Groundsmen at sports clubs, parks and small grass airfields need turf cut little and often, without a driver. They need a battery robotic lawn mower that works alone by day and night, keeps to a mapped area with nothing buried in the ground, and returns to its charging station. The public may walk onto the grass while it works. One person must be able to set, clean and repair it with hand tools. It is sold through groundcare dealers, who also service it, and it travels between sites by trailer.

The charging station exists already. It gives 29.4 V and 12.5 A through sprung contacts that press with up to 50 N on two terminals.

The maker has a general machining, sheet-metal, printing and assembly shop, with outside suppliers for castings, forgings, mouldings, rubber, extrusions, electronics, heat treatment and finishing.

| Need | Target or limit |
|---|---|
| Yearly volume | 400 |
| Width of cut | at least 750 mm |
| Height of cut, set by command | at least 30 to 60 mm |
| Uneven turf | follows 20 mm of rise or fall from the middle of the cut to its edge |
| Slope | 40 % |
| Speed | at least 35 m/min |
| Run on one charge | 11 h at a mean 140 W |
| Battery, nominal | 25.9 V |
| Length, width, height | 1,300 x 1,100 x 450 mm |
| Mass | 60 kg |
| Weather | IP44 |
| Contact with a person or post | gives way without a hard blow, at full speed |
| Hand blow on the stop control | 200 N |
| Jolts on the trailer | 3 g |
| Station terminals | 20 mm across, 230 mm apart, tops 395 to 400 mm above ground |
| Safety | IEC 60335-2-107 |

# The design

**What the turf and the slope ask**

I expect a mass of 49 kg, centred about 200 mm ahead of the rear axle and 175 mm high; both positions are estimates to be weighed. On a 40 % slope the weight pulls back with 178 N and rolling drag, taken as a tenth of the load, adds 45 N. The drive must push with 223 N. Eleven hours at 140 W take 1,540 Wh.

Uneven turf decides the layout. A rigid deck set to 30 mm cuts at 10 mm where the ground rises 20 mm at its edge.

**Three blades on a hinged frame**

One 750 mm disc fails in just that way. I use three discs of 290 mm at a pitch of 275 mm, which cut 840 mm with 15 mm of overlap on flat turf. The middle one stands 167 mm further back, so neighbouring tip circles lie 32 mm apart on flat turf and some 10 mm at full tilt.

Each disc has its own frame section and caster. Two driven rear wheels steer by their difference in speed; four fixed wheels would scrub the turf in every turn. Five wheels on one rigid frame would leave some hanging. Two hinges give the two freedoms that five contacts need. They lie 130 mm from the middle and tilt 8 degrees each way, which lets a side caster rise 22 mm or fall 18 mm. On an even slope the target asks for 13 mm at the caster.

The middle section is a channel of 4 mm 5052 aluminium, 300 mm wide and 32 mm deep, laser-cut and folded. About 141 N at the casters, 536 mm ahead of the first housing bolts, on a section modulus of 2,340 mm³ gives 32 MPa, or 97 MPa at 3 g. The sheet yields near 190 MPa.

Each side section hangs on two 12 mm aluminium arms in extruded clevises. A tension spring joins the front arms. Its 100 N acts 33 mm above the pivots, and the casters stand 145 mm outside them, so it moves about 23 N from each side caster to the middle one and helps to keep the nose down on a climb.

**Wheel drives**

At a 158 mm radius, 223 N needs 17.6 N m at each wheel. The motor gives 0.37 N m at 3,300 rpm. Through 80:1 at 70 % efficiency that is just over 20 N m and about 40 m/min; 50:1 would give only 13 N m. The driver's limit of 9 A allows 30 N m, and the reducer carries 50 N m. Standing on the slope takes 178 x 0.158 / 2 / 80 = 0.18 N m at each motor, and its spring brake holds 1 N m.

The reducer should not carry the wheel. A 303 stainless shaft runs in two 6004 bearings, 36 mm apart, in a turned flange. With 170 N at the tyre's middle, the outer bearing takes 170 x 70 / 36 = 330 N, far below its static rating of about 5,000 N. The 17 mm hexagon that drives the rim sees about 33 MPa in shear at 30 N m. The tyre is airless, since thorns would stop a pneumatic one far from help.

**Cutting heads that rise by themselves**

One lift for all three blades would need a linkage across both hinges. Instead, each head slides on a 10 mm guide rod, and a thinner rod only stops it turning, so the nylon lid may swell without jamming. An M8 screw of 1.25 mm pitch moves the head from 25 to 70 mm. At 96 rpm it travels 2 mm/s. The gearmotor's 0.3 N m lifts 180 N at 1.65 N mm per newton, and a head weighs about 25 N. The thread locks itself.

Each blade sits straight on a 100 W motor at 3,000 rpm, with a tip speed of 46 m/s. The motor's cup is cast in A356 aluminium, which carries its heat into the blade's draught. A polypropylene guard hangs from the cup and moves with the blade. Its skid lies 11 mm below the blade, and on the side heads it meets a hump first. The middle guard is open in front, so a folded comb stands ahead of that blade.

A rubber wiper under the deck closes the gap round each cup. The cup tapers for casting, by 1.7 mm in diameter over the head's 45 mm of travel, so on the bare casting a wiper would lose contact at the highest cut or jam at the lowest. The cup is therefore turned to an even 91 mm where the wiper runs, and the wiper's 90 mm hole grips it by 0.5 mm all round at every height. The sheet is 1 mm thick, so its lip bends freely in the 2.5 mm between cup and deck.

**Energy, guidance and stopping**

The station's 29.4 V suits seven lithium-ion cells in series, or 25.9 V nominal. Three packs of 15 Ah would last 8.3 h; four store 1,554 Wh and last 11.1 h. They stand across the mower just behind the axle, under a folded clamp that also carries the power and main boards.

A camera needs light and landmarks, and a pitch at night has neither, so a satellite receiver guides the mower. Its antenna sits high on the front cover.

The stop switch has two contacts. One drops the relays of the wheels and blades; the other shuts the five wheel and blade drivers directly.

**A front cover that gives way**

The front cover floats on four rubber mounts of 3 N/mm and slides 25 mm back under the rear cover. At the end it pushes with 4 x 3 x 25 = 300 N and has taken up 3.75 J. That stops 49 kg from 23 m/min. Beyond it, two bars meet ears on the frame, so the blow bypasses the lid. Hall sensors read the movement, and two ultrasonic sensors slow the mower before contact.

**How the pieces are made at 400 a year**

Covers and bumper are formed from 3.5 mm ASA sheet to a 2.5 mm wall and routed; injection tools of that size don't suit this volume. Forming asks for generous radii and draft. The housing and lid are injection-moulded in ASA, because seal groove, drive seats, pack fences and screw bosses come in one shot. Rims and cup lids are glass-filled nylon. Tyres are compression-moulded. Frame, trays and forks are laser-cut and folded, with inside radii of one thickness. Shafts, rods and terminals are turned. Motors, reducers, bearings, seals, packs, sensors and display are bought.

**Water and leads**

A 3 mm cord seals the lid and a skirt sheds rain past it. Shaft seals guard the wheel and blade shafts, with cones that lead them on. Eight sockets in the housing's front wall take the looms, so a section unplugs without opening the housing. Looms cross the hinges in slack loops. The lid and both covers have service loops that let them be held 250 mm up and unplugged; clips keep the covers' loops away from blades and tyres.

**Assembly and service**

Drives go into the housing first, then tray and middle section. Hinges are pinned on the bench and their clevises screwed down last, where the arms bring them. Heads, casters, boards and packs follow, then lid, wheels, blades and covers. Four screws release a blade, and one releases a wheel.

**Check against the brief**

- Width of cut: met, 840 mm.
- Height of cut: met, 25 to 70 mm.
- Uneven turf: met, with 18 mm of fall at the caster against 13 mm. A rise of 20 mm uses up the blades' overlap, so the strip between them is to be tested; if grass is left standing there, the side blades must move inward, and forward to stay clear of the middle one.
- Slope: torque met, 20 against 17.6 N m. Grip to be tested: the rear wheels carry about 361 N on a climb and 270 N nose down, so the grass must give a friction of 0.62 to drive and 0.66 to stand, which wet turf may not. A sliding mower can't stop for anyone, so every site's map must bar slopes steeper than pull tests on wet turf allow. If that costs part of the 40 %, the need stays open: the tyres must grip better, or the buyer must say whether a lower limit will do.
- Speed: met, 40 m/min.
- Run: not shown. New packs last 11.1 h at 140 W if drained fully, which leaves only 6 minutes for cold and for the drive home; the draw is to be tested. Ageing packs will fall short. The buyer must say whether worn packs must last 11 h too, which takes a fifth pack and a larger housing.
- Battery: met, 25.9 V.
- Size: met without the foam nose named below, 1,164 x 983 x 400 mm; the nose must keep within the 136 mm left in length.
- Mass: met, 49 kg.
- IP44: to be tested.
- Contact: missed at full speed, where the cover reaches its ears if the ultrasonic sensors see nothing. More travel would lengthen the lap under the rear cover as well as the nose. Before release the bumper must get a foam nose that takes up the other 7 J of the 10.9 J at 40 m/min; its thickness is to be found in bump tests, and the station must have room for it.
- Blow on the stop control: to be tested.
- Jolts: met for the middle section; to be tested for the rest.
- Station terminals: diameter and spacing met, 20 and 230 mm. The tops stand 398 mm high before the tyres give under load, with 3 mm to spare, so the height is to be tested under the contacts' 50 N, and longer posts turned if it falls short.
- Safety standard: to be tested, above all blade stopping time and foot access.
- Volume: the processes suit 400 a year; not costed.
- Setting, cleaning and repair by one person: not shown. Height is set by command and the screws need only hand tools, but tipping 49 kg to reach the blades is to be tried.

One weak spot remains. Trees can shade the satellite signal. A lost mower could leave its area, so its program must stop wheels and blades until the position is sure again. In lasting shade it would stay there, so reception must be surveyed before a site is mapped. The model still lacks the foam nose.

design.py (build123d, millimetres) builds the pieces and their assembly, and ends with product, the parts list, where each made piece names the folder of its shop programs. Its other words: bodies: what moves as one, the first standing still; joins: how the copies of a body hold; joints: a tree, each at 0 in the pose drawn; stops: copies that meet at the end of a range; couples: gears, screws, belts and cables; rolls: how it runs on the floor; springs: their two ends; cables: drawn only; order: each copy with the way it comes from, and how far; show: about six seconds of the product at work; along: threaded on before the wire is fixed; yearly: how many are made in a year; spec: the ratings, loads, sizes and flows of such a product; drives: what moves each axis. Part 1 of 4:

FILE: design.py
"""The origin lies on the floor under the middle of the rear axle; the nose points to -x."""
import math
from functools import cache

from build123d import *


SUB = Mode.SUBTRACT
UP = (Align.CENTER, Align.CENTER, Align.MIN)
DOWN = (Align.CENTER, Align.CENTER, Align.MAX)
FLIP = Rot(180, 0, 0)
PITCH = {3: 0.5, 4: 0.7, 5: 0.8, 6: 1, 8: 1.25}  # metric coarse threads
SIDES = (-1, 1)  # left, right

# ---- Axes
WHEEL_R, WHEEL_Y = 158, 415  # tyre radius; outer face of the wheel
CASTER_R, CASTER_X, TRAIL = 70, -727, 45
PITCH_Y = 275  # between blades, and between casters
SIDE_BLADE_X = -412
MID_BLADE_X = -245  # far enough back to clear the tilted side blades
HINGE_Y, HINGE_Z, TILT = 130, 198, 8
BLADE_Z, CUT_LOW, CUT_HIGH = 65, 25, 70

SKIN, COVER_R, EDGE_R = 2.5, 7, 12
NOSE_X, NOSE_Z = -670, 150  # the nose curves about this line
NOSE_RUN = 3.5  # mm along the hull for each degree round the nose
FOOT_H = 10
# Rows of the hull: place, then the height over NOSE_Z of the middle; (y, height) of valley, crest, shoulder and flank; y of the foot
NOSE_ROWS = [  # degrees round the nose
    (90, 160, 150, 158, 212, 200, 312, 186, 405, 128, 462),
    (72, 164, 150, 162, 212, 206, 322, 189, 411, 125, 462),
    (52, 169, 150, 167, 212, 213, 338, 191, 419, 120, 462),
    (22, 176, 150, 174, 212, 213, 360, 189, 424, 111, 462)]
BODY_ROWS = [  # x
    (-670, 183, 150, 181, 212, 214, 370, 189, 422, 105, 462),
    (-600, 193, 150, 191, 214, 216, 374, 190, 420, 105, 462),
    (-500, 203, 152, 201, 216, 215, 377, 186, 420, 105, 462),
    (-420, 211, 155, 209, 220, 212, 381, 179, 421, 105, 464),
    (-300, 220, 160, 218, 230, 210, 388, 171, 424, 105, 468),
    (-250, 221, 160, 219, 235, 211, 386, 173, 424, 105, 468),
    (-231, 223, 159, 221, 234, 212, 349, 187, 401, 108, 453),
    (-212, 225, 158, 224, 232, 214, 306, 200, 376, 112, 439),
    (-160, 229, 155, 229, 228, 219, 303, 202, 377, 114, 439),
    (0, 229, 150, 229, 224, 221, 289, 204, 366, 114, 434),
    (230, 229, 150, 229, 214, 220, 265, 202, 346, 114, 424)]
HULL_ROWS = [(NOSE_X - r[0] * NOSE_RUN, *r[1:]) for r in NOSE_ROWS] + BODY_ROWS
BLENDS = (90, 12, 12, 9, 45)  # how far each crease is rounded, from the middle outward
REAR_STEP = 7  # the rear cover stands so far proud of the hull
TOP_Z = NOSE_Z + BODY_ROWS[-1][1] + REAR_STEP
SEAM_Z, SEAM_KNEE_X, SEAM_SLOPE = 182, -690, 0.08  # the front cover stands on the bumper along this line
SEAM_X, FLANGE_INSET, FORM_END = -166, 3, -60  # the rear cover's edge; the front cover is formed on past it
SEAM_LAP, BUMP_TRAVEL = 8, 25  # the front cover reaches under the rear one, and slides on under it in a bump
# Plans: half outlines (x, y, corner radius) from the middle of the nose outward
BUMPER_PLAN = [(-858, 148, 30), (-897, 210, 30), (-884, 318, 150), (-832, 412, 150), (-742, 474, 60), (-690, 480, 200), (-482, 482, 25), (-462, 490, 25), (-238, 490, 18), (-214, 462, 18), (-102, 460, 20)]
BAND_PLAN = [(-846, 149, 34), (-885, 213, 30), (-872, 314, 140), (-821, 404, 140), (-737, 461, 60), (-690, 466, 200), (-482, 465, 200), (-462, 466, 200), (-254, 465, 26), (-224, 436, 18), (-126, 434, 26)]
CHIN_PLAN = [(-800, 120, 20), (-882, 212, 26), (-872, 280, 40), (-800, 340, 20), (-740, 300, 20)]
ARCH_R, ARCH_Y, ARCH_FLARE, ARCH_LOW = 171, 424, 0.16, 232
TONGUE_PLAN = [(-252, 110, 60), (SEAM_X, 285, 120), (SEAM_X, ARCH_Y, 2)]
TAIL_PLAN = [(148, ARCH_Y, 2), (148, 400, 100), (180, 285, 200), (203, 190, 150)]
CHIN_Z, BAND_H, LEDGE_H, BUMPER_LOW = 210, 28, 6, 74
BUMPER_EDGE = [(-910, 106, 0), (-588, 106, 420), (-470, BUMPER_LOW, 420), (SEAM_X, BUMPER_LOW, 0)]  # its lower edge (x, z, radius)
BUMPER_LIP, BUMPER_OPENING, GLUE_LINE, ISLAND_X = 24, 17, 0.15, -480  # its top, formed and as trimmed
PAD_Y, PAD_W, PAD_Z, PAD_H, PAD_LEAN = 66, 62, 136, 3, 2  # two raised pads on the bumper's nose
BEAD_X, BEAD_Y = -186, 457  # the ledge turns up round a bead at each rear end
RECESS_X, RECESS_L, RECESS_Y, RECESS_Z, RECESS_H = -562, 284, 402, 243, 41
RECESS_LEAN = 1.5  # draft of its back
INSERT_GAP = 0.5  # behind the side insert
BAR_XS, BAR_Z = (RECESS_X - 128, RECESS_X + 128), 265
PANEL_AT, PANEL_SLOPE, PANEL_L, PANEL_W, PANEL_T = (-395, 0, 346), 4, 255, 270, 2
POD_X, POD_H = -185, 42  # along the panel
POD_SCREWS, ANTENNA_X = [(-3, -18), (-3, 18)], POD_X + 14
SONAR_X, SONAR_Y, SONAR_EYE_Z = -36, 98, 7
STOP_X, BEZEL_FRONT, BEZEL_REAR, BEZEL_W = -170, -234, 30, (146, 122)
BEZEL_LAP = 7
POST_X, POST_Y, POST_TOP = 85, 115, 398  # the charging posts stay under the stop button's height
POST_BUSH_D, POST_BUSH_T, POST_SQUEEZE = 40, 2.5, 0.4
PILLAR_AF, PILLAR_SPIGOT, PILLAR_WASHER_T, PILLAR_RING = 30, 12, 3, (14, 2)
PILLAR_RIM_T, PILLAR_RIM_H, PILLAR_PLAY = 3, 5, 0.3  # a rim on the lid keeps each pillar's hexagon foot from turning
BEZEL_TOP, BEZEL_FLOOR, BEZEL_ISLAND, BEZEL_SCREWS = TOP_Z + 2.5, 376, 382.5, [(-70, -32), (-70, 32)]
DRAINS, DRAIN = [(x, s * 42) for x in (-206, -100) for s in SIDES], (22, 6)  # slots in the bezel's floor
BUTTON_D, BUTTON_Z, BUTTON_H, BUTTON_TRAVEL = 40, 388, 12, 4
BAR, BAR_WALL, MOUNT_Y, MOUNT_D, MOUNT_H = 20, 2, 180, 25, 40  # the front cover's bars and rubber mounts
TIE_T, TIE_POST_Y, EAR_Y, EAR_W = 4, 105, 130, 40  # the ties under them, whose ears end the cover's travel
TIE_Z = BAR_Z - BAR / 2 - MOUNT_H - TIE_T
BAR_MAGNET, MAGNET_SPAN, MAGNET_GAP = (8, 4), 10, 4  # a north and a south pole side by side over each collision sensor

# ---- Rear housing
WALL = 4
HOUSING_X0, HOUSING_X1, HOUSING_Y, HOUSING_R = -166, 231, 235, 18  # its plan at the lid's seam
HOUSING_LOW, HOUSING_TOP, TAIL_Z, LID_TOP = 80, 262, 182, 350
STEP_X, RIM_W, RIM_LOW = -75, 15, 230  # the floor steps up ahead of the motors
LID_FOOT_X, LID_X0, LID_X1 = 228, -106, 198
SKIRT_FLARE, SKIRT_RIB_X = 5, 190  # the lid's skirt slopes out at the tail, and has a rib on each side
COVER_RIB_XS, COVER_RIB_Y, COVER_RIB_T = (-110, 140), 215, 4.2  # ribs on the lid's flange carry the rear cover beside each tyre
LOOP_X, LOOP_CLIP_X, SONAR_LOOP_YS, ANTENNA_LOOP_YS = -90, -80, (-160, -200), (72, 122)  # service loops on the lid, clipped at both ends
STOP_CLIP_X, STOP_LOOP_YS = -50, (-72, -132)  # the stop switch's loop is clipped on its way back, so that the rear cover lifts off
LID_SCREWS = [*((HOUSING_X0 - 7, y) for y in (-170, -45, 45, 170)), *((HOUSING_X1 + 7, y) for y in (-205, -128, 128, 205)),
              *((x, s * (HOUSING_Y + 7)) for x in (-80, 80, 170) for s in SIDES)]
CORD_D, CORD_DEPTH = 3, 2.3
TAIL_X, TAIL_SCREW, TAIL_Y = 261, (223, 205), 244
DISPLAY_Z, DISPLAY_W, DISPLAY_LOW, DISPLAY_HIGH, DISPLAY_D = 307, 200, -40, 33, 39
DISPLAY_SCREWS = [(x, y) for x in (-80, 80) for y in (-25, 17)]
SCREEN_BOARD, SCREEN_GLASS, SCREEN_WINDOW = (100.5, 55), (85, 55), (75, 50)  # a 3.5 inch display module
FLAP_PIVOT = (DISPLAY_HIGH - 7, DISPLAY_D - 6.5)
GASKET_T, GASKET_GAP, GASKET_W = 2, 1.3, 5  # foam behind the display case
DISPLAY_WAY, SWITCH_AT, SWITCH_Z, SWITCH_TRAVEL = (0, -4), (-74, -4), DISPLAY_D - 2.5, 2  # the main switch lies sunk under the flap
RAIN_PINS = [(150, 10), (150, -8)]
PORT_Z, PORT_YS, PLUG_END = 206, [-190, -150, -110, -70, 70, 110, 150, 190], 45  # the looms' sockets in the front wall
FRAME_BOLTS = [(x, y) for x in (-146, -106) for y in (-110, 0, 110)]
BULKHEAD_X, TRAY_Z, TRAY_T = 44, 202, 3
PACK, PACK_X, PACK_YS, TIE_RODS = (72, 100, 150), 83, (-161, -57, 57, 161), (-218, 0, 218)
PACK_Z = HOUSING_LOW + WALL
CLAMP_Z, CLAMP_T = PACK_Z + PACK[2] + 3, 2.5
STANDOFF, BOARD_T, BOARD_EDGE, BOARD_R = 8, 1.6, 5, 3
DRIVER_BOARD, DRIVER_X, DRIVER_YS = (100, 76), -16, (-164, -82, 0, 82, 164)
BIG_BOARD, POWER_AT, MAIN_AT, RECEIVER_AT = (120, 150), (118, -95), (118, 90), (156, 206)
# Sockets on the boards, from each board's middle
MOTOR_SOCKET, SUPPLY_SOCKET = (-41, 0), (41, 0)
DRIVER_SOCKETS, PACK_SOCKETS = [(-50, y) for y in range(-52, 53, 26)], [(50, y) for y in range(-45, 46, 30)]
BLADE_DRIVERS, WHEEL_DRIVERS = (0, 2, 4), (1, 3)  # in the order of the power board's sockets
CHARGE_SOCKET, POWER_LINK, SWITCH_SOCKET = (29, -65.5), (-10, 66), (30, 64)
LOOM_SOCKETS, MAIN_LINK, DISPLAY_SOCKET, RAIN_SOCKET, RECEIVER_SOCKET = [(-52, y) for y in range(-48, 49, 32)], (-10, -66), (52, -30), (52, 40), (20, 66)

# ---- Wheel drives, measured outward from the middle of the robot
PAD_FACE, REDUCER_FACE, MOTOR_FACE, DRIVE_HOLE, RATIO = 246, 230, 156, 76, 80
FLANGE_PCD, REDUCER_PCD, MOTOR_PCD = 100, 60, 65
WHEEL_BEARINGS, SEAL_END, HEX_START, HEX_END, HEX_AF = (264, 300), 322, 326, 351, 17
WHEEL_TRACK_D, HEX_CORNERS = 19.95, 18.8  # the seal slides over the hexagon and up a cone onto its track
DRUM_R, WEB_T = 112, 6  # the tyre stands on its ring's drum by webs
TYRE_BORE = 180  # stretched 2.7 % onto the rim's seat
TYRE_IN, TYRE_SEAT_R, RIM_R, RING_FACE, RING_PCD, RING_SCREWS = 265, 92.4, 106, 366, 158, 10
LUGS, TABS, TAB_R = 36, 20, 98.5

# ---- Frame
DECK_Z, DECK_T = 155, 4
DECK_TOP = DECK_Z + DECK_T
MID_HALF, WING_HALF, DECK_FRONT, FLANGE_LOW = 150, 75, CASTER_X - 40, 127
FLANGE_RISE = [(CASTER_X + 37, 139), (CASTER_X + 67, FLANGE_LOW)]  # the side sections' flanges pass over their swivelling tyres
HINGE_XS, ARM_T, ARM_SCREW, STOP_ARM, CLEVIS_SCREW = (-620, -300), 12, 40, 50, 12
CLEVIS_GAP, CLEVIS_CHEEK, CLEVIS_BASE, CLEVIS_END = 15, 12, 6, 12  # an arm with its bushes is 14 wide, on plate of +-0.5
CLEVIS_HALF, CLEVIS_Y = CLEVIS_GAP / 2 + CLEVIS_CHEEK, HINGE_Y - STOP_ARM / 2
SPRING_EYE, SPRING_EYE_D = (-62, 33), 6  # in an arm's tail, from its pivot
TOE_X, TOE_Z, TOE_HALF, TOE_T, TOE_SCREWS = -597, 22, 110, 4, [(-574, -70), (-574, 70)]

# ---- Cutting heads, about the blade's axis with the lift toward +x
BLADE_R, BLADE_T, BLADE_PCD, HUB_SPIGOT = 145, 2, 36, 20
HUB_Z = BLADE_Z + BLADE_T
HUB_TOP, CUP_LOW, CUP_FLOOR, CUP_TOP, CUP_LID_T = HUB_Z + 15, 98, 102, 208, 4
SEAL_Z, BLADE_SEAL, CUP_RING = CUP_LOW - 7, (17, 28), (92, 2)  # lip seal DIN 3760; O-ring
CUP_HOLE, CUP_PCD, BLADE_MOTOR_PCD = 96, 108, 66
CUP_LID_TOP = CUP_TOP + CUP_LID_T
LIFT_X, ROD_Y, ROD_D, BUSH_L, LIFT_PITCH, HOME_AT = 68, 35, 10, 38, 1.25, (88, 24)
ROD_SPIGOT, ROD_AF, STEADY_D = 8, 14, 9.4  # one rod guides; the thinner one only keeps the head from turning, and lets the nylon lid swell
BRIDGE_Z = CUP_TOP + BUSH_L + CUT_HIGH - BLADE_Z
LIFT_MOTOR_SCREWS = [(LIFT_X + x, y) for x in (-9, 24) for y in (-9, 9)]
GUARD_R, GUARD_LOW, GUARD_SHOULDER, GUARD_T, GUARD_WRAP, GUARD_TURNS = 160, 54, 112, 3, 210, (240, 0, 120)
GUARD_END = BLADE_Z - 4  # its edge rises toward both ends, but stays under the blade
GUARD_SEAT, GUARD_PCD, SKID_W, SKID_T = 82, 76, 12, 3.5
WIPER_D, WIPER_T, WIPER_PCD, WIPER_RING_T = 132, 1, 116, 2  # thin enough to bend up between cup and deck

# ---- Casters, about the swivel
CASTER_HALF, CASTER_RIM_R, CASTER_PCD, FORK_IN, FORK_T, FORK_TOP = 26, 59, 76, 31, 4, 145
SWIVEL_D, SWIVEL_TOP, SWIVEL_PCD, SWIVEL_BEARING_W, STEM_D, STEM_DROP = 43, 201, 56, 10, 16.95, 10
STEM_TOP = SWIVEL_TOP + STEM_DROP + 5


# ---- Shapes that several pieces share

def corners(points, inset=0):
    """Start, middle and end of the arc at each corner (x, y, radius) of a polygon, moved inward by inset."""
    spots = [Vector(*p[:2]) for p in points]
    hand = math.copysign(1, sum(a.cross(b).Z for a, b in zip(spots, spots[1:] + spots[:1])))
    arcs = []
    for k, spot in enumerate(spots):
        come, go = (spot - spots[k - 1]).normalized(), (spots[(k + 1) % len(spots)] - spot).normalized()
        turn = math.atan2(come.cross(go).Z, come.dot(go))
        inward = Vector(0, 0, hand).cross(come + go).normalized()
        spot = spot + inward * (inset / math.cos(turn / 2))
        radius = max(points[k][2] - inset * math.copysign(1, hand * turn), 0.5) if len(points[k]) > 2 and points[k][2] else 0
        back = radius * abs(math.tan(turn / 2))
        arcs.append((spot - come * back, spot + (go - come).normalized() * (radius / math.cos(turn / 2) - radius), spot + go * back))
    return arcs


def outline(points, inset=0, height=0):
    """A closed wire round a polygon with rounded corners; height is a number or a function of x."""
    arcs = [[Vector(p.X, p.Y, height(p.X) if callable(height) else height) for p in arc] for arc in corners(points, inset)]
    edges = []
    for arc, after in zip(arcs, arcs[1:] + arcs[:1]):
        if (arc[0] - arc[2]).length > 1e-6:
            edges.append(Edge.make_three_point_arc(*arc))
        edges.append(Edge.make_line(arc[2], after[0]))
    return Wire(edges)


def both(half):
    """A half outline and its mirror image about y = 0."""
    return [*half, *((p[0], -p[1], *p[2:]) for p in reversed(half))]


def box_plan(x0, x1, half, radius):
    return both([(x0, half, radius), (x1, half, radius)])


def stack(points, *levels):
    """A drafted body: one outline at several levels (inset, z)."""
    return Solid.make_loft([outline(points, inset, z) for inset, z in levels], ruled=True)


def prism(points, z0, z1, inset=0):
    return Solid.extrude(Face(outline(points, inset, z0)), (0, 0, z1 - z0))


def across(points, half, inset=0):
    """A side view (x, z), drawn out along y to both sides."""
    return Solid.extrude(Plane.XZ.offset(-half) * Face(outline(points, inset)), (0, -2 * half, 0))


def turned(profile):
    """A body of revolution about z from its half section (diameter, z)."""
    with BuildPart() as part:
        with BuildSketch(Plane.XZ):
            add(Face(outline([(p[0] / 2, *p[1:]) for p in profile])))
        revolve(axis=Axis.Z)
    return part.part


def rod(steps, edge=0.5):
    """The outside of a turned piece (diameter, z) with both ends chamfered."""
    (d0, z0), (d1, z1) = steps[0], steps[-1]
    return [(d0 - 2 * edge, z0), (d0, z0 + edge), *steps[1:-1], (d1, z1 - edge), (d1 - 2 * edge, z1)]


def bore(steps, edge=0.5):
    """The inside of a turned piece (diameter, z) with a lead-in at both mouths."""
    (d0, z0), (d1, z1) = steps[0], steps[-1]
    return [(d0 + 2 * edge, z0), (d0, z0 + edge), *steps[1:-1], (d1, z1 - edge), (d1 + 2 * edge, z1)]


def solid(outside):
    return [(0, outside[0][1]), *outside, (0, outside[-1][1])]


def hollow(outside, inside):
    return [*outside, *reversed(inside)]


def tube(outer, inner, z0, z1):
    return turned([(inner, z0), (outer, z0), (outer, z1), (inner, z1)])


def boss(d, height, draft=1):
    return Solid.make_cone(d / 2, d / 2 - height * math.tan(math.radians(draft)), height)


def rib(x0, x1, thick, z0, z1):
    """A moulded rib along x, thick at z0, with half a degree of draft."""
    return stack(box_plan(x0, x1, thick / 2, 0), (0, z0), (abs(z1 - z0) * 0.01, z1))


def tap_drill(d, depth):
    """Diameter and depth of the hole that is drilled for a blind thread."""
    return d - PITCH[d], depth + 3 * PITCH[d]


def tapped(d, depth):
    """A blind tapped hole down from z = 0."""
    core, deep = tap_drill(d, depth)
    return turned([(0, 0), (d, 0), (d, -depth), (core, -depth), (core, -deep), (0, -deep - 0.3 * core)])


def holes(spots, d):
    """Round faces, to be taken from a sketch."""
    return [Face(Wire.make_circle(d / 2)).translate((x, y, 0)) for x, y in spots]


def folded(path, thick, y0, y1):
    """Bent sheet: its middle line (x, z) drawn out along y, with an inside radius of one thickness."""
    spots = [Vector(*p) for p in path]
    ways = [(b - a).normalized() for a, b in zip(spots, spots[1:])]
    faces = ([], [])
    for spot, come, go in zip(spots, [ways[0], *ways], [*ways, ways[-1]]):
        left, turn = Vector(0, 0, 1).cross(come + go) / (1 + come.dot(go)), come.cross(go).Z
        for face, side in zip(faces, (1, -1)):
            corner = spot + left * (side * thick / 2)
            face.append((corner.X, corner.Y, 0 if abs(turn) < 1e-6 else thick if turn * side > 0 else 2 * thick))
    return across(faces[0] + faces[1][::-1], (y1 - y0) / 2).translate((0, (y0 + y1) / 2, 0))


def circle_of(pcd, count, start=0):
    return [(pcd / 2 * math.cos(a), pcd / 2 * math.sin(a)) for a in (math.radians(start + 360 * k / count) for k in range(count))]


def at_height(spots, z, turn=Rot(0, 0, 0)):
    return [Pos(x, y, z) * turn for x, y in spots]


# ---- Covers

def hull_row(k, t):
    """The row at the fraction t of the way from row k to the next, on curves that never overshoot the rows."""
    rates = [[(v - u) / (b[0] - a[0]) for u, v in zip(a, b)] for a, b in zip(HULL_ROWS, HULL_ROWS[1:])]
    slopes = [rates[0], *([2 * p * q / (p + q) if p * q > 0 else 0 for p, q in zip(a, b)] for a, b in zip(rates, rates[1:])), rates[-1]]
    h = HULL_ROWS[k + 1][0] - HULL_ROWS[k][0]
    return [(1 + 2 * t) * (1 - t) ** 2 * a + t * (1 - t) ** 2 * h * p + t * t * (3 - 2 * t) * b + t * t * (t - 1) * h * q
            for a, b, p, q in zip(HULL_ROWS[k], HULL_ROWS[k + 1], slopes[k], slopes[k + 1])]


def hull_section(row):
    """The plane of a row, and its points from foot to foot: each crease is a start, a corner and an end."""
    lean = math.radians(max(NOSE_X - row[0], 0) / NOSE_RUN)
    base, up = Vector(max(row[0], NOSE_X), 0, NOSE_Z), Vector(-math.sin(lean), 0, math.cos(lean))
    half = [*zip(row[2:10:2], row[3:10:2]), (row[10], FOOT_H)]
    spots = [base + Vector(0, y, 0) + up * h for y, h in [*((-y, h) for y, h in reversed(half)), (0, row[1]), *half]]
    points = [spots[0]]
    for a, b, c, blend in zip(spots, spots[1:], spots[2:], BLENDS[:0:-1] + BLENDS):
        points += [b + (a - b).normalized() * blend, b, b + (c - b).normalized() * blend]
    return Plane(base, z_dir=up.cross(Vector(0, -1, 0))), [*points, spots[-1]]


@cache
def hull_points(thirds, wall):
    """The section so many thirds of a row along the hull, moved inward square to the surface by wall."""
    def at(place):
        k = min(max(int(place), 0), len(HULL_ROWS) - 2)
        return hull_section(hull_row(k, place - k))[1]
    points, along = at(thirds / 3), [b - a for a, b in zip(at(thirds / 3 - 0.01), at(thirds / 3 + 0.01))]
    out = [along[i].cross(points[min(i + 1, len(points) - 1)] - points[max(i - 1, 0)]).normalized() for i in range(len(points))]
    for i in range(2, len(points) - 1, 3):
        out[i] = (out[i - 1] + out[i + 1]) / (1 + out[i - 1].dot(out[i + 1]))
    return [p - n * wall for p, n in zip(points, out)]


def rail(a, b, c, d):
    """Control points of the cubic through four evenly spaced points."""
    return a, (b * 18 - a * 5 - c * 9 + d * 2) / 6, (a * 2 - b * 9 + c * 18 - d * 5) / 6, d


def hull(first, last, wall):
    """The covers' outer body, lofted from row to row; with a wall, the room inside it."""
    sections = [hull_points(k, wall) for k in range(3 * first, 3 * last + 1)]
    for end, row in ((0, first), (-1, last)):
        sections[end] = [p.project_to_plane(hull_section(HULL_ROWS[row])[0]) for p in sections[end]]
    count = len(sections[0])
    strips = [*((i, i + 1) for i in range(0, count, 3)), *((i, i + 1, i + 2) for i in range(1, count - 1, 3)), (count - 1, 0)]
    faces = [Face(Wire(Edge.make_bezier(*(end[i] for i in strip)) for strip in strips)) for end in (sections[0], sections[-1])]
    for k in range(0, len(sections) - 1, 3):
        outer = [rail(*points) for points in zip(*(hull_points(3 * first + k + j, 0) for j in range(4)))]
        inner = [rail(*points) for points in zip(*sections[k:k + 4])]
        rails = [(a, a + (b - a).project_to_line(q - p), d + (c - d).project_to_line(r - s), d) for (a, b, c, d), (p, q, r, s) in zip(inner, outer)]  # tangent at every row
        faces += [Face.make_bezier_surface([list(rails[i]) for i in strip]) for strip in strips]
    return Solid(Shell(faces)).fix()


def seam_z(x):
    return SEAM_Z + SEAM_SLOPE * max(x - SEAM_KNEE_X, 0)


def under_seam(lift=0):
    return across([(-930, 40), (-930, SEAM_Z + lift), (SEAM_KNEE_X, SEAM_Z + lift), (FORM_END, seam_z(FORM_END) + lift), (FORM_END, 40)], 530)


def recess_y(z):
    return RECESS_Y - (z - RECESS_Z) * math.tan(math.radians(RECESS_LEAN))


PANEL = Pos(*PANEL_AT) * Rot(0, -PANEL_SLOPE, 0)
PANEL_PLAN = box_plan(-PANEL_L, 0, PANEL_W / 2, 20)
LAP_X = SEAM_X + SEAM_LAP + FLANGE_INSET
FRONT_PLAN = BAND_PLAN[:-1] + [(SEAM_X, 434, 0), (SEAM_X, 392, 20), (LAP_X, 370, 20), *((x + LAP_X - SEAM_X, y, r) for x, y, r in TONGUE_PLAN[-2::-1])]  # cut back beside the tyres
REAR_PLAN = TONGUE_PLAN + TAIL_PLAN


def blend(part, radius, above=0):
    """Rounds the edges where the last feature met the body."""
    fillet([e for e in part.edges(Select.NEW) if e.center().Z > above and e.center().X < FORM_END - 1], radius)


def rounded(shape, radius, end):
    """The shape with its lowest (0) or highest (-1) edges rounded."""
    return shape.fillet(radius, shape.edges().group_by(Axis.Z)[end])


@cache
def front_form(wall):
    """The front cover's outer body on its flange, or with a wall the tool that it is formed over."""
    with BuildPart() as part:
        add(hull(0, 13, wall))
        split(bisect_by=Plane.XY.offset(SEAM_Z - 10))
        split(bisect_by=Plane.YZ.offset(FORM_END), keep=Keep.BOTTOM)
        add(rounded(stack(both(CHIN_PLAN), (wall - 1, SEAM_Z - 10), (6 + wall, CHIN_Z - wall)), 8 - wall, -1))
        blend(part, COVER_R + 1 + wall, SEAM_Z - 9)
        add(under_seam(SKIN - wall))
        blend(part, COVER_R - 1 + wall, SEAM_Z - 1)
        add(PANEL * rounded(stack(PANEL_PLAN, (-3 - 0.36 * wall, -wall), (-51 - 0.36 * wall, 40 - wall)), COVER_R + wall, 0), mode=SUB)
        blend(part, EDGE_R - wall)
        for side in SIDES:
            reach = RECESS_L / 2 + 0.6 * wall + 6
            notch = [(RECESS_X + x, side * (RECESS_Y + y - wall), COVER_R + 1 + wall) for x, y in ((-reach, 0), (reach, 0), (reach + 30, 60), (-reach - 30, 60))]
            add(rounded(stack(notch, (0, RECESS_Z - wall), (recess_y(340) - RECESS_Y, 340)), COVER_R - 1 + wall, 0), mode=SUB)
            blend(part, EDGE_R - wall)
    return part.part


def make_front_cover():
    with BuildPart() as part:
        add(front_form(0))
        add(prism(both(FRONT_PLAN), 100, 420, FLANGE_INSET), mode=Mode.INTERSECT)
        add(front_form(SKIN), mode=SUB)
        with Locations(*(Pos(x, 0, BAR_Z) for x in BAR_XS)):
            Cylinder(3.5, 2 * RECESS_Y + 10, rotation=(90, 0, 0), mode=SUB)
        with Locations(PANEL):
            for x, y, d in panel_holes():
                with Locations((x, y)):
                    Cylinder(d / 2, 12, mode=SUB)
    return part.part


def panel_holes():
    return [*((SONAR_X, s * SONAR_Y, 19) for s in SIDES), *((POD_X + x, y, 4.5) for x, y in POD_SCREWS), (ANTENNA_X, 0, 12)]


def bumper_section(skirt, band, inward, wall):
    """Control points from the skirt's foot over the ledge and the band to the top, and on up to a level island in the waste."""
    ledge, top, way = seam_z(band.X) - BAND_H, seam_z(band.X) - GLUE_LINE, inward.normalized()
    a, b, c, d = (spot + inward * inset + Vector(0, 0, z) for spot, inset, z in ((skirt, -2, BUMPER_LOW - 14), (skirt, 1, ledge - LEDGE_H), (band, -3, ledge), (band, 0, top)))
    e = d + inward * BUMPER_LIP
    e.Z = seam_z(e.X) - GLUE_LINE
    toward = lambda p, q, far=COVER_R + 1: p + (q - p) * (far / math.hypot((q - p).dot(way) / inward.length, q.Z - p.Z))
    points = [a, toward(b, a), b, (b + c) / 2, c, toward(c, d), toward(d, c, EDGE_R + 1), d, toward(d, e, EDGE_R + 1), e]
    runs = [Vector((q - p).dot(way) / inward.length, q.Z - p.Z).normalized() for p, q in zip(points, points[1:])]
    mitres = [(p + q) / (1 + p.dot(q)) for p, q in zip(runs[:1] + runs, runs + runs[-1:])]
    points = [p + (inward * m.Y - Vector(0, 0, m.X)) * wall for p, m in zip(points, mitres)]
    points[0].Z = a.Z
    return [*points, *(Vector(ISLAND_X + (band.X - ISLAND_X) * k, band.Y * k, z - wall) for k, z in ((0.85, e.Z), (0.7, seam_z(SEAM_X))))]


@cache
def bumper_form(wall):
    """A skirt, a narrow ledge and an upper band; with a wall, the tool."""
    def controls(plan, inset=0):
        return [p for (start, _, end), (_, spot, _) in zip(corners(both(plan), inset), corners([p[:2] for p in both(plan)], inset)) for p in (start, spot, end)]

    sections = [bumper_section(skirt, band, inner - band, wall) for skirt, band, inner in zip(controls(BUMPER_PLAN), controls(BAND_PLAN), controls(BAND_PLAN, 1))]
    count = len(sections)
    along = [*((i, i + 1, i + 2) for i in range(0, count, 3)), *((i, (i + 1) % count) for i in range(2, count, 3))]
    faces = [Face(Wire(Edge.make_bezier(*(sections[i][end] for i in strip)) for strip in along)) for end in (0, -1)]
    faces += [Face.make_bezier_surface([[sections[i][j] for j in rise] for i in strip]) for strip in along for rise in ((0, 1), (1, 2, 3), (3, 4, 5), (5, 6), (6, 7, 8), (8, 9), (9, 10), (10, 11))]
    with BuildPart() as part:
        add(Solid(Shell(faces)).fix())
        with Locations(*(Pos(BUMPER_PLAN[0][0] - 2, side * PAD_Y, BUMPER_LOW - 14) * Rot(0, PAD_LEAN - 90, 0) for side in SIDES)):
            add(stack(box_plan(-12, PAD_Z - BUMPER_LOW + 14, PAD_W / 2 + 3, 12), (0.15 * wall - 3, -1 - wall), (0.15 * wall + 3 * PAD_H, PAD_H - wall)))
        top = seam_z(SEAM_X) - 3
        add(rounded(stack(box_plan(BEAD_X, BEAD_X + 70, BEAD_Y, 16), (wall - 1, top - BAND_H - LEDGE_H), (wall + 7, top - wall)), COVER_R - wall, -1))
    return part.part


def bumper_side():
    return [*BUMPER_EDGE, (SEAM_X, 260), (BUMPER_EDGE[0][0], 260)]


def make_bumper():
    with BuildPart() as part:
        add(bumper_form(0))
        add(across(bumper_side(), 520), mode=Mode.INTERSECT)
        add(bumper_form(SKIN), mode=SUB)
        add(prism(both(BAND_PLAN), 160, 260, BUMPER_OPENING), mode=SUB)
    return part.part


@cache
def rear_form(wall):
    """The rear cover's outer body with both wheel arches; with a wall, the tool."""
    with BuildPart() as part:
        add(hull(8, 14, wall - REAR_STEP))
        for side in SIDES:
            with Locations(Pos(0, 0, WHEEL_R) * Rot(-90 * side, 0, 0)):
                add(turned([(0, 290), *((2 * (ARCH_R - wall + ARCH_FLARE * (ARCH_Y - y)), y) for y in (290, ARCH_Y + 30)), (0, ARCH_Y + 30)]))
    return part.part


def bezel_plan():
    return both([(BEZEL_FRONT, BEZEL_W[0] / 2, 30), (BEZEL_REAR, BEZEL_W[1] / 2, 16)])


def make_rear_cover():
    with BuildPart() as part:
        add(rear_form(0))
        add(prism(both(REAR_PLAN), ARCH_LOW, 420), mode=Mode.INTERSECT)
        add(rear_form(SKIN), mode=SUB)
        add(prism(bezel_plan(), 340, 420, BEZEL_LAP), mode=SUB)
        with Locations(*((POST_X, s * POST_Y, TOP_Z) for s in SIDES)):
            Cylinder(10, 20, mode=SUB)
    return part.part


def make_side_insert():
    """Lies in the side recess: x along it, y up from its screws, z outward."""
    low, high = RECESS_Z + 8 - BAR_Z, RECESS_Z + RECESS_H - BAR_Z
    with BuildPart() as part:
        with Locations(Rot(-RECESS_LEAN, 0, 0)):
            add(stack([(x, y, 4) for x, y in ((2 - RECESS_L / 2, low), (RECESS_L / 2 - 2, low), (RECESS_L / 2 - 2, high), (2 - RECESS_L / 2, high))], (0, INSERT_GAP), (0.05, INSERT_GAP + 2)))
            with Locations(*((x - RECESS_X, 0, INSERT_GAP + 1) for x in BAR_XS)):  # it bears on two pads
                add(FLIP * boss(12, INSERT_GAP + 1))
        with Locations(*((x - RECESS_X, 0, 1) for x in BAR_XS)):
            add(boss(18, 2.5))
            Cylinder(3.3, 10, mode=SUB)
    return part.part


def make_cover_bar():
    """Square tube across the front cover; its ends lean as the recesses do."""
    with BuildPart() as part:
        with BuildSketch(Plane.YZ):
            Polygon(*((s * (recess_y(BAR_Z + s * h) - SKIN), s * h) for s in (1, -1) for h in (-BAR / 2, BAR / 2)), align=None)
        extrude(amount=BAR / 2, both=True)
        Box(BAR - 2 * BAR_WALL, 2 * RECESS_Y, BAR - 2 * BAR_WALL, mode=SUB)
        with Locations(*((0, s * MOUNT_Y) for s in SIDES)):
            Cylinder(3.3, 2 * BAR, mode=SUB)
            Cylinder(5.5, BAR, align=UP, mode=SUB)  # the screw's head passes the top wall and bears on the bottom one
    return part.part


COVER_POST = rod([(20, 0), (20, TIE_Z - DECK_TOP)])


def make_cover_post():
    with BuildPart() as part:
        add(turned(solid(COVER_POST)))
        with Locations(FLIP, Pos(0, 0, COVER_POST[-1][1])):
            add(tapped(6, 16), mode=SUB)
    return part.part


TIE_HALF, EAR_X = MOUNT_Y + MOUNT_D / 2 + 1, BAR / 2 + BUMP_TRAVEL + TIE_T / 2
TIE_PATH = [(-MOUNT_D / 2, TIE_T / 2), (EAR_X, TIE_T / 2), (EAR_X, BAR_Z + BAR / 4 - TIE_Z)]


def make_post_tie():
    """An angle that carries two rubber mounts; the cover's bar meets its ears at the end of a bump."""
    with BuildPart() as part:
        add(folded(TIE_PATH, TIE_T, -TIE_HALF, TIE_HALF))
        with BuildSketch(Plane.YZ.offset(EAR_X)):
            with Locations((0, 22)):
                RectangleRounded(2 * EAR_Y - EAR_W, 80, 8, align=(Align.CENTER, Align.MIN))
            with Locations(*((s * (EAR_Y + EAR_W / 2 + 50), 22) for s in SIDES)):
                RectangleRounded(100, 80, 8, align=(Align.CENTER, Align.MIN))
        extrude(amount=TIE_T, both=True, mode=SUB)
        with BuildSketch():
            Circle(4)  # M8 x 1 for the collision sensor
            add(holes([(0, s * y) for s in SIDES for y in (TIE_POST_Y, MOUNT_Y)], 6.6))
        extrude(amount=TIE_T, mode=SUB)
    return part.part


def make_front_panel():
    with BuildPart() as part:
        with BuildSketch():
            add(Face(outline(PANEL_PLAN)))
            for x, y, d in panel_holes():
                add(holes([(x, y)], d), mode=SUB)
        extrude(amount=PANEL_T)
    return part.part


def pod_body(wall):
    """Teardrop sections: height, then centre and radius of the nose and of the tail."""
    sections = []
    for z, nose_x, nose_r, tail_x, tail_r in ((0, 0, 29, 59, 9), (10, 2.5, 25.5, 59, 8), (22, 8, 18, 60, 6.5), (32, 15, 10, 60, 5.5), (POD_H - wall, 18, 6.5, 60, 4.5)):
        nose_r, tail_r = nose_r - wall * (1.25 if 0 < z < 35 else 1), tail_r - wall
        sine = (nose_r - tail_r) / (tail_x - nose_x)
        touch = [[(x + r * sine, s * r * math.sqrt(1 - sine ** 2), z) for s in (1, -1)] for x, r in ((nose_x, nose_r), (tail_x, tail_r))]
        sections.append(Wire([Edge.make_three_point_arc(touch[0][0], (nose_x - nose_r, 0, z), touch[0][1]), Edge.make_line(touch[0][1], touch[1][1]),
                              Edge.make_three_point_arc(touch[1][1], (tail_x + tail_r, 0, z), touch[1][0]), Edge.make_line(touch[1][0], touch[0][0])]))
    return Solid.make_loft(sections)


def make_antenna_pod():
    with BuildPart() as part:
        add(pod_body(0))
        with BuildPart(mode=SUB):
            add(pod_body(2))
            with Locations(*at_height(POD_SCREWS, POD_H, FLIP)):
                add(boss(6.9, POD_H, 0.5), mode=SUB)
        with Locations(*POD_SCREWS):
            add(boss(2.9, 12.5, 0.6), mode=SUB)
    return part.part


SONAR_RING = [(56, 0), (56, 1.5), (51, 4)], [(18.5, 0), (18.5, 1.5), (34, 1.5), (46, 4)]


def make_sonar_ring():
    return turned(hollow(*SONAR_RING))


def bezel_tray(wall):
    """The sunk part of the stop bezel: a floor that ramps up to the rear."""
    floor = BEZEL_FLOOR - 2.5 + wall
    with BuildPart() as part:
        add(stack(bezel_plan(), (BEZEL_LAP + 3 + wall, floor), (BEZEL_LAP + 0.2 + wall, BEZEL_TOP - 1 + wall)))
        add(across([(-260, floor), (-50, floor), (BEZEL_REAR, floor + 10), (BEZEL_REAR, 400), (-260, 400)], 90), mode=Mode.INTERSECT)
        with Locations((STOP_X, 0, floor - 1)):
            add(boss(62 + 2 * wall, BEZEL_ISLAND - BEZEL_FLOOR + 1, 25), mode=SUB)
    return part.part


BEZEL_SEAT = [(-300, 340), (-300, 378), (-245, 381), (-208, 383), (-184, 385.4), (-165, TOP_Z), (100, TOP_Z), (100, 340)]  # the cover under its rim


def make_stop_bezel():
    with BuildPart() as part:
        add(stack(bezel_plan(), (0, 378), (0.4, BEZEL_TOP - 1), (1.6, BEZEL_TOP)))
        add(across(BEZEL_SEAT, 90), mode=SUB)
        add(bezel_tray(0))
        add(bezel_tray(2.5), mode=SUB)
        with BuildSketch(Plane.XY.offset(370)):
            add(holes([(STOP_X, 0)], 22.3) + holes(BEZEL_SCREWS, 4.5))
            with Locations(*DRAINS):
                SlotOverall(*DRAIN)
        extrude(amount=20, mode=SUB)
    return part.part


def make_stop_button():
    return turned([(0, BUTTON_H), (BUTTON_D - 0.6, BUTTON_H, 2.5), (BUTTON_D, 0), (BUTTON_D - 4.6, 0), (BUTTON_D - 5, BUTTON_H - 2.5), (20.4, BUTTON_H - 2.5), (20, 4), (16.25, 4), (16.1, BUTTON_H - 2.5), (0, BUTTON_H - 2.5)])


PILLAR_TOP = TOP_Z - SKIN - POST_BUSH_T
STUD_Z, STUD_L = LID_TOP - WALL, 20  # the washer seats on the spigot, so the nut can't crush the lid
CHARGE_PILLAR = rod([(8, STUD_Z - STUD_L), (8, STUD_Z - 2.5), (6.2, STUD_Z - 2.5), (6.2, STUD_Z), (PILLAR_SPIGOT, STUD_Z), (PILLAR_SPIGOT, LID_TOP),
                     (PILLAR_AF + 5, LID_TOP), (PILLAR_AF + 5, LID_TOP + 8), (22, LID_TOP + 12), (22, PILLAR_TOP)], 0.8)
CHARGE_POST = rod([(12, PILLAR_TOP), (12, TOP_Z + POST_BUSH_T), (20, TOP_Z + POST_BUSH_T), (20, POST_TOP)], 0.8), [(6.6, PILLAR_TOP), (6.6, POST_TOP - 7), (11, POST_TOP - 7), (11, POST_TOP)]


def make_charge_pillar():
    """Turned from hexagon bar, which stays on its foot."""
    with BuildPart() as part:
        with BuildSketch(Plane.XY.offset(STUD_Z - STUD_L)):
            RegularPolygon(PILLAR_AF / 2, 6, major_radius=False)
        extrude(amount=PILLAR_TOP - STUD_Z + STUD_L)
        add(turned(solid(CHARGE_PILLAR)), mode=Mode.INTERSECT)
        with Locations((0, 0, PILLAR_TOP)):
            add(tapped(6, 15), mode=SUB)
    return part.part


def make_charge_post():
    return turned(hollow(*CHARGE_POST))


def make_post_bush():
    """Rubber, as it is before the post squeezes it: the post seats on its pillar however thick the cover comes out."""
    top = POST_BUSH_T + POST_SQUEEZE
    return turned([(19.7, -1.2), (19.8, 0), (POST_BUSH_D, 0), (POST_BUSH_D - 0.2, top), (11.8, top), (11.6, -1.2)])


GUTTER_T = 1
GUTTER_PATH = [(178, TOP_Z - SKIN - GUTTER_T / 2), (199, TOP_Z - SKIN - GUTTER_T / 2), (205, 358), (221, 358), (221, 368)]


def make_gutter():
    return folded(GUTTER_PATH, GUTTER_T, -110, 110)


# ---- Rear housing

HOUSING_PLAN = box_plan(HOUSING_X0, HOUSING_X1, HOUSING_Y, HOUSING_R)
SKIRT_PLAN = box_plan(HOUSING_X0, HOUSING_X1 + SKIRT_FLARE, HOUSING_Y, HOUSING_R)
HOUSING_DRAFT = math.tan(math.radians(1))
WHEELS = [Pos(0, 0, WHEEL_R) * Rot(-90 * side, 0, 0) for side in SIDES]  # z runs outward along the axle
TAILS = [Pos(TAIL_SCREW[0], side * TAIL_Y, TAIL_SCREW[1]) * Rot(-90 * side, 0, 0) for side in SIDES]
*PORTS, VENT = [Pos(HOUSING_X0 + (HOUSING_TOP - PORT_Z) * HOUSING_DRAFT, y, PORT_Z) * Rot(0, -91, 0) for y in (*PORT_YS, 0)]
LID_LEAN = math.atan2(LID_FOOT_X - LID_X1, LID_TOP - HOUSING_TOP - WALL)
DISPLAY = Plane((LID_FOOT_X - (DISPLAY_Z - HOUSING_TOP - WALL) * math.tan(LID_LEAN), 0, DISPLAY_Z), (0, 1, 0), (math.cos(LID_LEAN), 0, math.sin(LID_LEAN))).location


@cache
def housing_body(wall):
    underside = [(-200, DECK_TOP), (STEP_X - 2, DECK_TOP, 2), (STEP_X + 1, HOUSING_LOW, 8), (130, HOUSING_LOW, 10), (203, TAIL_Z, 4), (260, TAIL_Z), (260, 300), (-200, 300)]
    with BuildPart() as part:
        add(stack(HOUSING_PLAN, (wall + (HOUSING_TOP - 70) * HOUSING_DRAFT, 70), (wall, HOUSING_TOP)))
        add(across(underside, 260, wall), mode=Mode.INTERSECT)
    return part.part

def housing_moulding():
    with BuildPart() as part:
        add(stack(HOUSING_PLAN, (1, HOUSING_TOP - WALL), (3.1 - RIM_W, HOUSING_TOP - WALL + 0.4), (3 - RIM_W, HOUSING_TOP)))  # flange
        for x, y in LID_SCREWS:
            with Locations(Pos(x, y) * Rot(0, 0, 180 * (x < 0) if abs(y) < HOUSING_Y else math.copysign(90, y))):
                with Locations(Pos(0, 0, HOUSING_TOP - 1) * FLIP):
                    add(boss(9.4, 11))
                add(rib(-9, -3, 2.6, HOUSING_TOP - 1, HOUSING_TOP - 11))
        add(housing_body(0))
        with Locations(*WHEELS):  # seats of the drive flanges, formed by slides
            with Locations((0, 0, REDUCER_FACE)):
                add(boss(DRIVE_HOLE + 8.6, PAD_FACE - REDUCER_FACE))
            with Locations(*at_height(circle_of(FLANGE_PCD, 6), REDUCER_FACE)):
                add(boss(14, PAD_FACE - REDUCER_FACE))
            with PolarLocations(0, 6):
                add(rib(DRIVE_HOLE / 2 + 2, FLANGE_PCD / 2, 4, REDUCER_FACE, PAD_FACE))
        with Locations(*TAILS):
            with Locations((0, 0, -26)):
                add(boss(12, 26))
        with BuildPart(mode=SUB):
            add(housing_body(WALL))
            with Locations(Pos(BULKHEAD_X, 0) * Rot(0, 0, 90)):
                add(rib(-240, 240, 4.6, HOUSING_LOW, TRAY_Z), mode=SUB)
            with Locations(Pos(PACK_X + PACK[0] / 2 + 2, 0) * Rot(0, 0, 90)):  # fence behind the packs
                add(rib(-240, 240, 3, HOUSING_LOW, PACK_Z + 14), mode=SUB)
            with Locations(*((0, s * sum(PACK_YS[2:]) / 2) for s in SIDES)):  # between the packs
                add(rib(BULKHEAD_X, PACK_X + PACK[0] / 2 + 2, 3, HOUSING_LOW, PACK_Z + 14), mode=SUB)
            with Locations(*((PACK_X, y, HOUSING_LOW) for y in TIE_RODS)):
                add(boss(13, 17), mode=SUB)
        add(prism(HOUSING_PLAN, HOUSING_TOP - CORD_DEPTH, HOUSING_TOP, -2.4) - prism(HOUSING_PLAN, 250, 270, 1.4), mode=SUB)  # groove of the cord seal
        with Locations(*at_height(LID_SCREWS, HOUSING_TOP)):
            Cylinder(2.5, 9.5, align=DOWN, mode=SUB)  # the holes of heat-set inserts are drawn as set
        with Locations(*((PACK_X, y, HOUSING_LOW + 17) for y in TIE_RODS)):
            Cylinder(3, 13, align=DOWN, mode=SUB)
        with Locations(*WHEELS):
            with Locations((0, 0, PAD_FACE)):
                add(turned([(0, -20), (DRIVE_HOLE - 0.2, -20), (DRIVE_HOLE + 0.15, -1), (DRIVE_HOLE + 1.6, 0), (0, 0)]), mode=SUB)
                with Locations(*circle_of(FLANGE_PCD, 6)):
                    Cylinder(3.5, 13.5, align=DOWN, mode=SUB)
        with Locations(*TAILS):
            Cylinder(3, 13.5, align=DOWN, mode=SUB)
        with Locations(*at_height(FRAME_BOLTS, DECK_TOP)):
            Cylinder(3.3, 3 * WALL, mode=SUB)
            Cylinder(6.05, 1.5, align=UP, mode=SUB)  # seat of an O-ring 8 x 2
    return part.part


def make_housing():
    with BuildPart() as part:
        add(housing_moulding())
        with Locations(*PORTS, VENT):
            Cylinder(8.25, 3 * WALL, mode=SUB)
    return part.part


def lid_body(wall):
    foot, slant = HOUSING_TOP + WALL, lambda z: (z - HOUSING_TOP - WALL) / (LID_TOP - HOUSING_TOP - WALL)
    front_lean = math.atan2(LID_X0 - HOUSING_X0, LID_TOP - foot)
    with BuildPart() as part:
        add(Solid.make_loft([outline(box_plan(HOUSING_X0 + (LID_X0 - HOUSING_X0) * slant(z) + wall / math.cos(front_lean), LID_FOOT_X + (LID_X1 - LID_FOOT_X) * slant(z) - wall / math.cos(LID_LEAN),
                                              HOUSING_Y - 6 * slant(z) - wall, HOUSING_R - wall), 0, z) for z in (HOUSING_TOP, LID_TOP - wall)], ruled=True))
        fillet(part.edges().group_by(Axis.Z)[-1], 9 - wall)
    return part.part


def pillar_rim():
    """A hexagon socket, drafted inside and out; it takes the torque of the pillar's nuts and of the post's screw."""
    plan, draft = circle_of((PILLAR_AF + PILLAR_PLAY) / math.cos(math.radians(30)), 6), PILLAR_RIM_H * HOUSING_DRAFT
    outside = stack([(x, y, 0.5) for x, y in plan], (-PILLAR_RIM_T, 0), (draft - PILLAR_RIM_T, PILLAR_RIM_H))
    return outside - stack([(x, y, 0.5) for x, y in plan], (0, 0), (-draft, PILLAR_RIM_H))


def lid_moulding():
    with BuildPart() as part:
        add(Solid.make_loft([outline(SKIRT_PLAN, -RIM_W - 1.7, RIM_LOW), outline(HOUSING_PLAN, -RIM_W - 0.2, HOUSING_TOP + WALL)], ruled=True))  # a skirt sheds the rain past the seal
        with Locations(Pos(SKIRT_RIB_X, 0) * Rot(0, 0, 90)):
            add(rib(-HOUSING_Y - RIM_W - 4, HOUSING_Y + RIM_W + 4, 3, RIM_LOW, HOUSING_TOP + WALL - 1))
        add(Solid.make_loft([outline(SKIRT_PLAN, 1.1 - RIM_W, RIM_LOW), outline(HOUSING_PLAN, 2.6 - RIM_W, HOUSING_TOP)], ruled=True), mode=SUB)
        add(lid_body(0))
        with Locations(*BEZEL_SCREWS):  # ribs that take a blow on the stop button
            add(rib(-76, 0, 4.2, BEZEL_FLOOR - 88, BEZEL_FLOOR - 2.5))
        with BuildPart():  # the rear cover rests on these ribs, whose tops follow its underside
            with Locations(*(Pos(x, 0) * Rot(0, 0, 90 * s) for x in COVER_RIB_XS for s in SIDES)):
                add(rib(COVER_RIB_Y, HOUSING_Y + RIM_W, COVER_RIB_T, HOUSING_TOP + WALL - 1, TOP_Z))
            add(rear_form(SKIN), mode=Mode.INTERSECT)
        add(lid_body(WALL), mode=SUB)
        with Locations(*at_height(BEZEL_SCREWS, LID_TOP)):  # towers under the stop bezel
            add(boss(11.4, BEZEL_FLOOR - 2.5 - LID_TOP))
        with Locations(*at_height(BEZEL_SCREWS, BEZEL_FLOOR - 2.5)):
            add(turned([(0, 0), (5, 0), (5, -9), (4.4, -9), (4, -22), (0, -22)]), mode=SUB)
        with Locations(*at_height(LID_SCREWS, HOUSING_TOP)):
            Cylinder(2.25, 3 * WALL, mode=SUB)
        with Locations(*((POST_X, s * POST_Y, LID_TOP) for s in SIDES)):
            add(pillar_rim())
            Cylinder(PILLAR_SPIGOT / 2 + 0.2, 3 * WALL, mode=SUB)
            Cylinder(PILLAR_RING[0] / 2 + PILLAR_RING[1] + 0.05, 1.5, align=DOWN, mode=SUB)  # seat of the O-ring
    return part.part


def make_housing_lid():
    with BuildPart() as part:
        add(lid_moulding())
        for spot, d in lid_rear_holes():
            with Locations(DISPLAY * Pos(*spot)):
                Cylinder(d / 2, 3 * WALL, mode=SUB)
    return part.part


def lid_rear_holes():
    return [*((p, 4.5) for p in DISPLAY_SCREWS), *((p, 5.3) for p in RAIN_PINS), (DISPLAY_WAY, 16), (SWITCH_AT, 16)]


def make_right_tail_buffer():
    """A rubber corner about its screw: y down, z outward."""
    x, z = TAIL_SCREW
    view = lambda x0: [(px - x, z - pz, 2.5) for px, pz in ((x0, TAIL_Z), (TAIL_X, TAIL_Z), (TAIL_X, RIM_LOW - 0.3), (x0, RIM_LOW - 0.3))]
    with BuildPart() as part:
        add(stack(view(205), (0, 0), (0.2, 4)))
        add(stack(view(HOUSING_X1), (0, 0), (0.7, -76)))
        add(stack(view(HOUSING_X1), (7, -4), (6, -76)), mode=SUB)
        Cylinder(4.05, 10, mode=SUB)
    return part.part


def make_left_tail_buffer():
    with BuildPart() as part:
        add(make_right_tail_buffer())
        mirror(about=Plane.XZ, mode=Mode.REPLACE)
    return part.part


def display_body(wall):
    """Against the lid's rear wall: x across, y up the wall, z outward."""
    with BuildPart() as part:
        with BuildSketch(Plane.YZ):
            add(Face(outline([(DISPLAY_LOW, -wall), (DISPLAY_HIGH, -wall), (DISPLAY_HIGH - 0.7, DISPLAY_D, 6.5), (DISPLAY_LOW + 0.7, DISPLAY_D, 3)], wall)))
        extrude(amount=DISPLAY_W, both=True)
        add(stack(box_plan(-DISPLAY_W / 2, DISPLAY_W / 2, 60, 0), (wall, 0), (wall + 0.7, DISPLAY_D + 1)), mode=Mode.INTERSECT)
    return part.part


DISPLAY_MID = (DISPLAY_LOW + DISPLAY_HIGH) / 2 - 2


def display_moulding():
    with BuildPart() as part:
        add(display_body(0))
        split(bisect_by=Plane.XY.offset(GASKET_GAP))
        with BuildPart(mode=SUB):
            add(display_body(2.5))
            with Locations(Pos(*SWITCH_AT, DISPLAY_D) * FLIP):
                add(boss(25, 5), mode=SUB)
            with Locations(*((s * (DISPLAY_W / 2 - 3), FLAP_PIVOT[0] + 1) for s in SIDES)):  # seats of the flap's pins; the glue that holds them also seals them
                add(rib(-1.4, 1.4, 10, DISPLAY_D, FLAP_PIVOT[1] - 4), mode=SUB)
        with Locations(*at_height(DISPLAY_SCREWS, DISPLAY_D, FLIP)):  # they stand on the lid, and set the gasket's squeeze
            add(boss(14, DISPLAY_D))
        with Locations(SWITCH_AT):
            add(turned(solid([(16.2, SWITCH_Z - 3), (16.2, SWITCH_Z), (20, SWITCH_Z), (20.2, DISPLAY_D)])), mode=SUB)
        with Locations(*DISPLAY_SCREWS):  # wells for the screws, under the flap
            add(turned(solid([(4.5, 0), (4.5, 2.5), (8.6, 2.5), (9.9, DISPLAY_D)])), mode=SUB)
        with Locations((0, DISPLAY_MID, DISPLAY_D)):
            Box(*SCREEN_WINDOW, 8, mode=SUB)
    return part.part


def make_display_case():
    with BuildPart() as part:
        add(display_moulding())
        with Locations(*((s * DISPLAY_W / 2, *FLAP_PIVOT) for s in SIDES)):
            Cylinder(1.55, 12, rotation=(0, 90, 0), mode=SUB)
    return part.part


GASKET_PLAN, GASKET_WINDOW = ([(s * (DISPLAY_W / 2 - inset), y, 2) for s, y in ((-1, DISPLAY_LOW + inset), (1, DISPLAY_LOW + inset), (1, DISPLAY_HIGH - inset), (-1, DISPLAY_HIGH - inset))] for inset in (0, GASKET_W))


def make_display_gasket():
    """Closed-cell foam, as it is before the case squeezes it."""
    with BuildPart() as part:
        with BuildSketch():
            add(Face(outline(GASKET_PLAN)))
            add(Face(outline(GASKET_WINDOW)), mode=SUB)
        extrude(amount=GASKET_T, dir=(0, 0, 1))
    return part.part


def flap_moulding():
    face, y, z = DISPLAY_D + 0.3, *FLAP_PIVOT
    with BuildPart() as part:
        add(stack([(px, py, 2) for px, py in ((-DISPLAY_W / 2 - 3.4, DISPLAY_LOW - 4), (DISPLAY_W / 2 + 3.4, DISPLAY_LOW - 4), (DISPLAY_W / 2 + 3.4, y + 6), (-DISPLAY_W / 2 - 3.4, y + 6))], (0, face), (0.05, face + 2.5)))
        with Locations((0, y + 10, face)):  # clears the case as it opens
            Box(DISPLAY_W + 0.8, 20, 10, mode=SUB)
        with Locations((0, y - 1.5)):  # drip lip
            add(rib(-DISPLAY_W / 2, DISPLAY_W / 2, 2.4, face + 2, face + 8))
        for side in SIDES:
            with Locations(Pos(side * (DISPLAY_W / 2 + 1.7), y) * Rot(0, 0, 90)):
                add(rib(-4.5, 4.5, 2.8, face + 1, z - 4.5))
    return part.part


def make_display_flap():
    with BuildPart() as part:
        add(flap_moulding())
        with Locations((0, *FLAP_PIVOT)):
            Cylinder(1.6, DISPLAY_W + 20, rotation=(0, 90, 0), mode=SUB)
    return part.part


RAIN_PIN = rod([(5, -17), (5, -2), (3.8, -2), (3.8, 0), (8, 0), (8, 35)], 0.7)


def make_rain_pin():
    return turned(solid(RAIN_PIN))


def board_holes(size, at=(0, 0)):
    return [(at[0] + sx * (size[0] / 2 - BOARD_EDGE), at[1] + sy * (size[1] / 2 - BOARD_EDGE)) for sx in SIDES for sy in SIDES]


DRIVER_POSTS = [p for y in DRIVER_YS for p in board_holes(DRIVER_BOARD, (DRIVER_X, y))]
BIG_POSTS = board_holes(BIG_BOARD, POWER_AT) + board_holes(BIG_BOARD, MAIN_AT)
RECEIVER_SCREWS = [(RECEIVER_AT[0] + s * 28, RECEIVER_AT[1]) for s in SIDES]
PACK_SLOT_X, TRAY_WAY_Y, CABLE_SLOT = 190, 90, (44, 18)
TRAY_FOOT, TRAY_SHELF, CLAMP_MID = DECK_TOP + WALL + TRAY_T / 2, TRAY_Z + TRAY_T / 2, CLAMP_Z + CLAMP_T / 2
TRAY_PATH = [(HOUSING_X0 + 8, TRAY_FOOT), (STEP_X - 12, TRAY_FOOT), (STEP_X - 12, TRAY_SHELF), (BULKHEAD_X + 2, TRAY_SHELF)]
TRAY_WAYS = [Plane((TRAY_PATH[1][0] - TRAY_T / 2, s * TRAY_WAY_Y, (TRAY_FOOT + TRAY_SHELF) / 2), (0, 1, 0), (-1, 0, 0)).location for s in SIDES]  # for the wheel motors' leads
CLAMP_PATH = [(46, CLAMP_MID + 15), (46, CLAMP_MID), (212, CLAMP_MID), (212, CLAMP_MID + 15)]


def make_board_tray():
    """Its foot backs the frame's bolts; its shelf carries the drivers over the motors."""
    with BuildPart() as part:
        add(folded(TRAY_PATH, TRAY_T, -208, 208))
        with BuildSketch(Plane.XY.offset(DECK_TOP)):
            add(holes(FRAME_BOLTS, 6.6) + holes(DRIVER_POSTS, 4.2))
        extrude(amount=60, mode=SUB)
        with BuildSketch(*TRAY_WAYS):
            SlotOverall(*CABLE_SLOT)
        extrude(amount=-TRAY_T, mode=SUB)
    return part.part


def make_pack_clamp():
    with BuildPart() as part:
        add(folded(CLAMP_PATH, CLAMP_T, -226, 226))
        with BuildSketch(Plane.XY.offset(CLAMP_Z)):
            add(holes([(PACK_X, y) for y in TIE_RODS], 5.5) + holes(BIG_POSTS, 4.2) + holes(RECEIVER_SCREWS, 4.5))
            with Locations(*((PACK_SLOT_X, y) for y in PACK_YS)):
                SlotOverall(*CABLE_SLOT, rotation=90)
        extrude(amount=CLAMP_T, mode=SUB)
    return part.part


PAD_PLAN = box_plan(-25, 25, PACK[1] / 2 - 5, 3)


def make_pack_pad():
    """Foam, 4 thick before the clamp squeezes it."""
    with BuildPart() as part:
        extrude(Face(outline(PAD_PLAN)), amount=4, dir=(0, 0, 1))
    return part.part


def make_board(size, pegs=()):
    with BuildPart() as part:
        with BuildSketch():
            RectangleRounded(*size, BOARD_R)
            add(holes(board_holes(size), 3.2) + holes(pegs, 3), mode=SUB)
        extrude(amount=BOARD_T)
    return part.part


def make_driver_board():
    return make_board(DRIVER_BOARD)


def make_power_board():
    return make_board(BIG_BOARD, [(CHARGE_SOCKET[0] - 3.2, CHARGE_SOCKET[1] + s * 6.2) for s in SIDES])  # the pegs of a Molex Mega-Fit socket


def make_main_board():
    return make_board(BIG_BOARD)
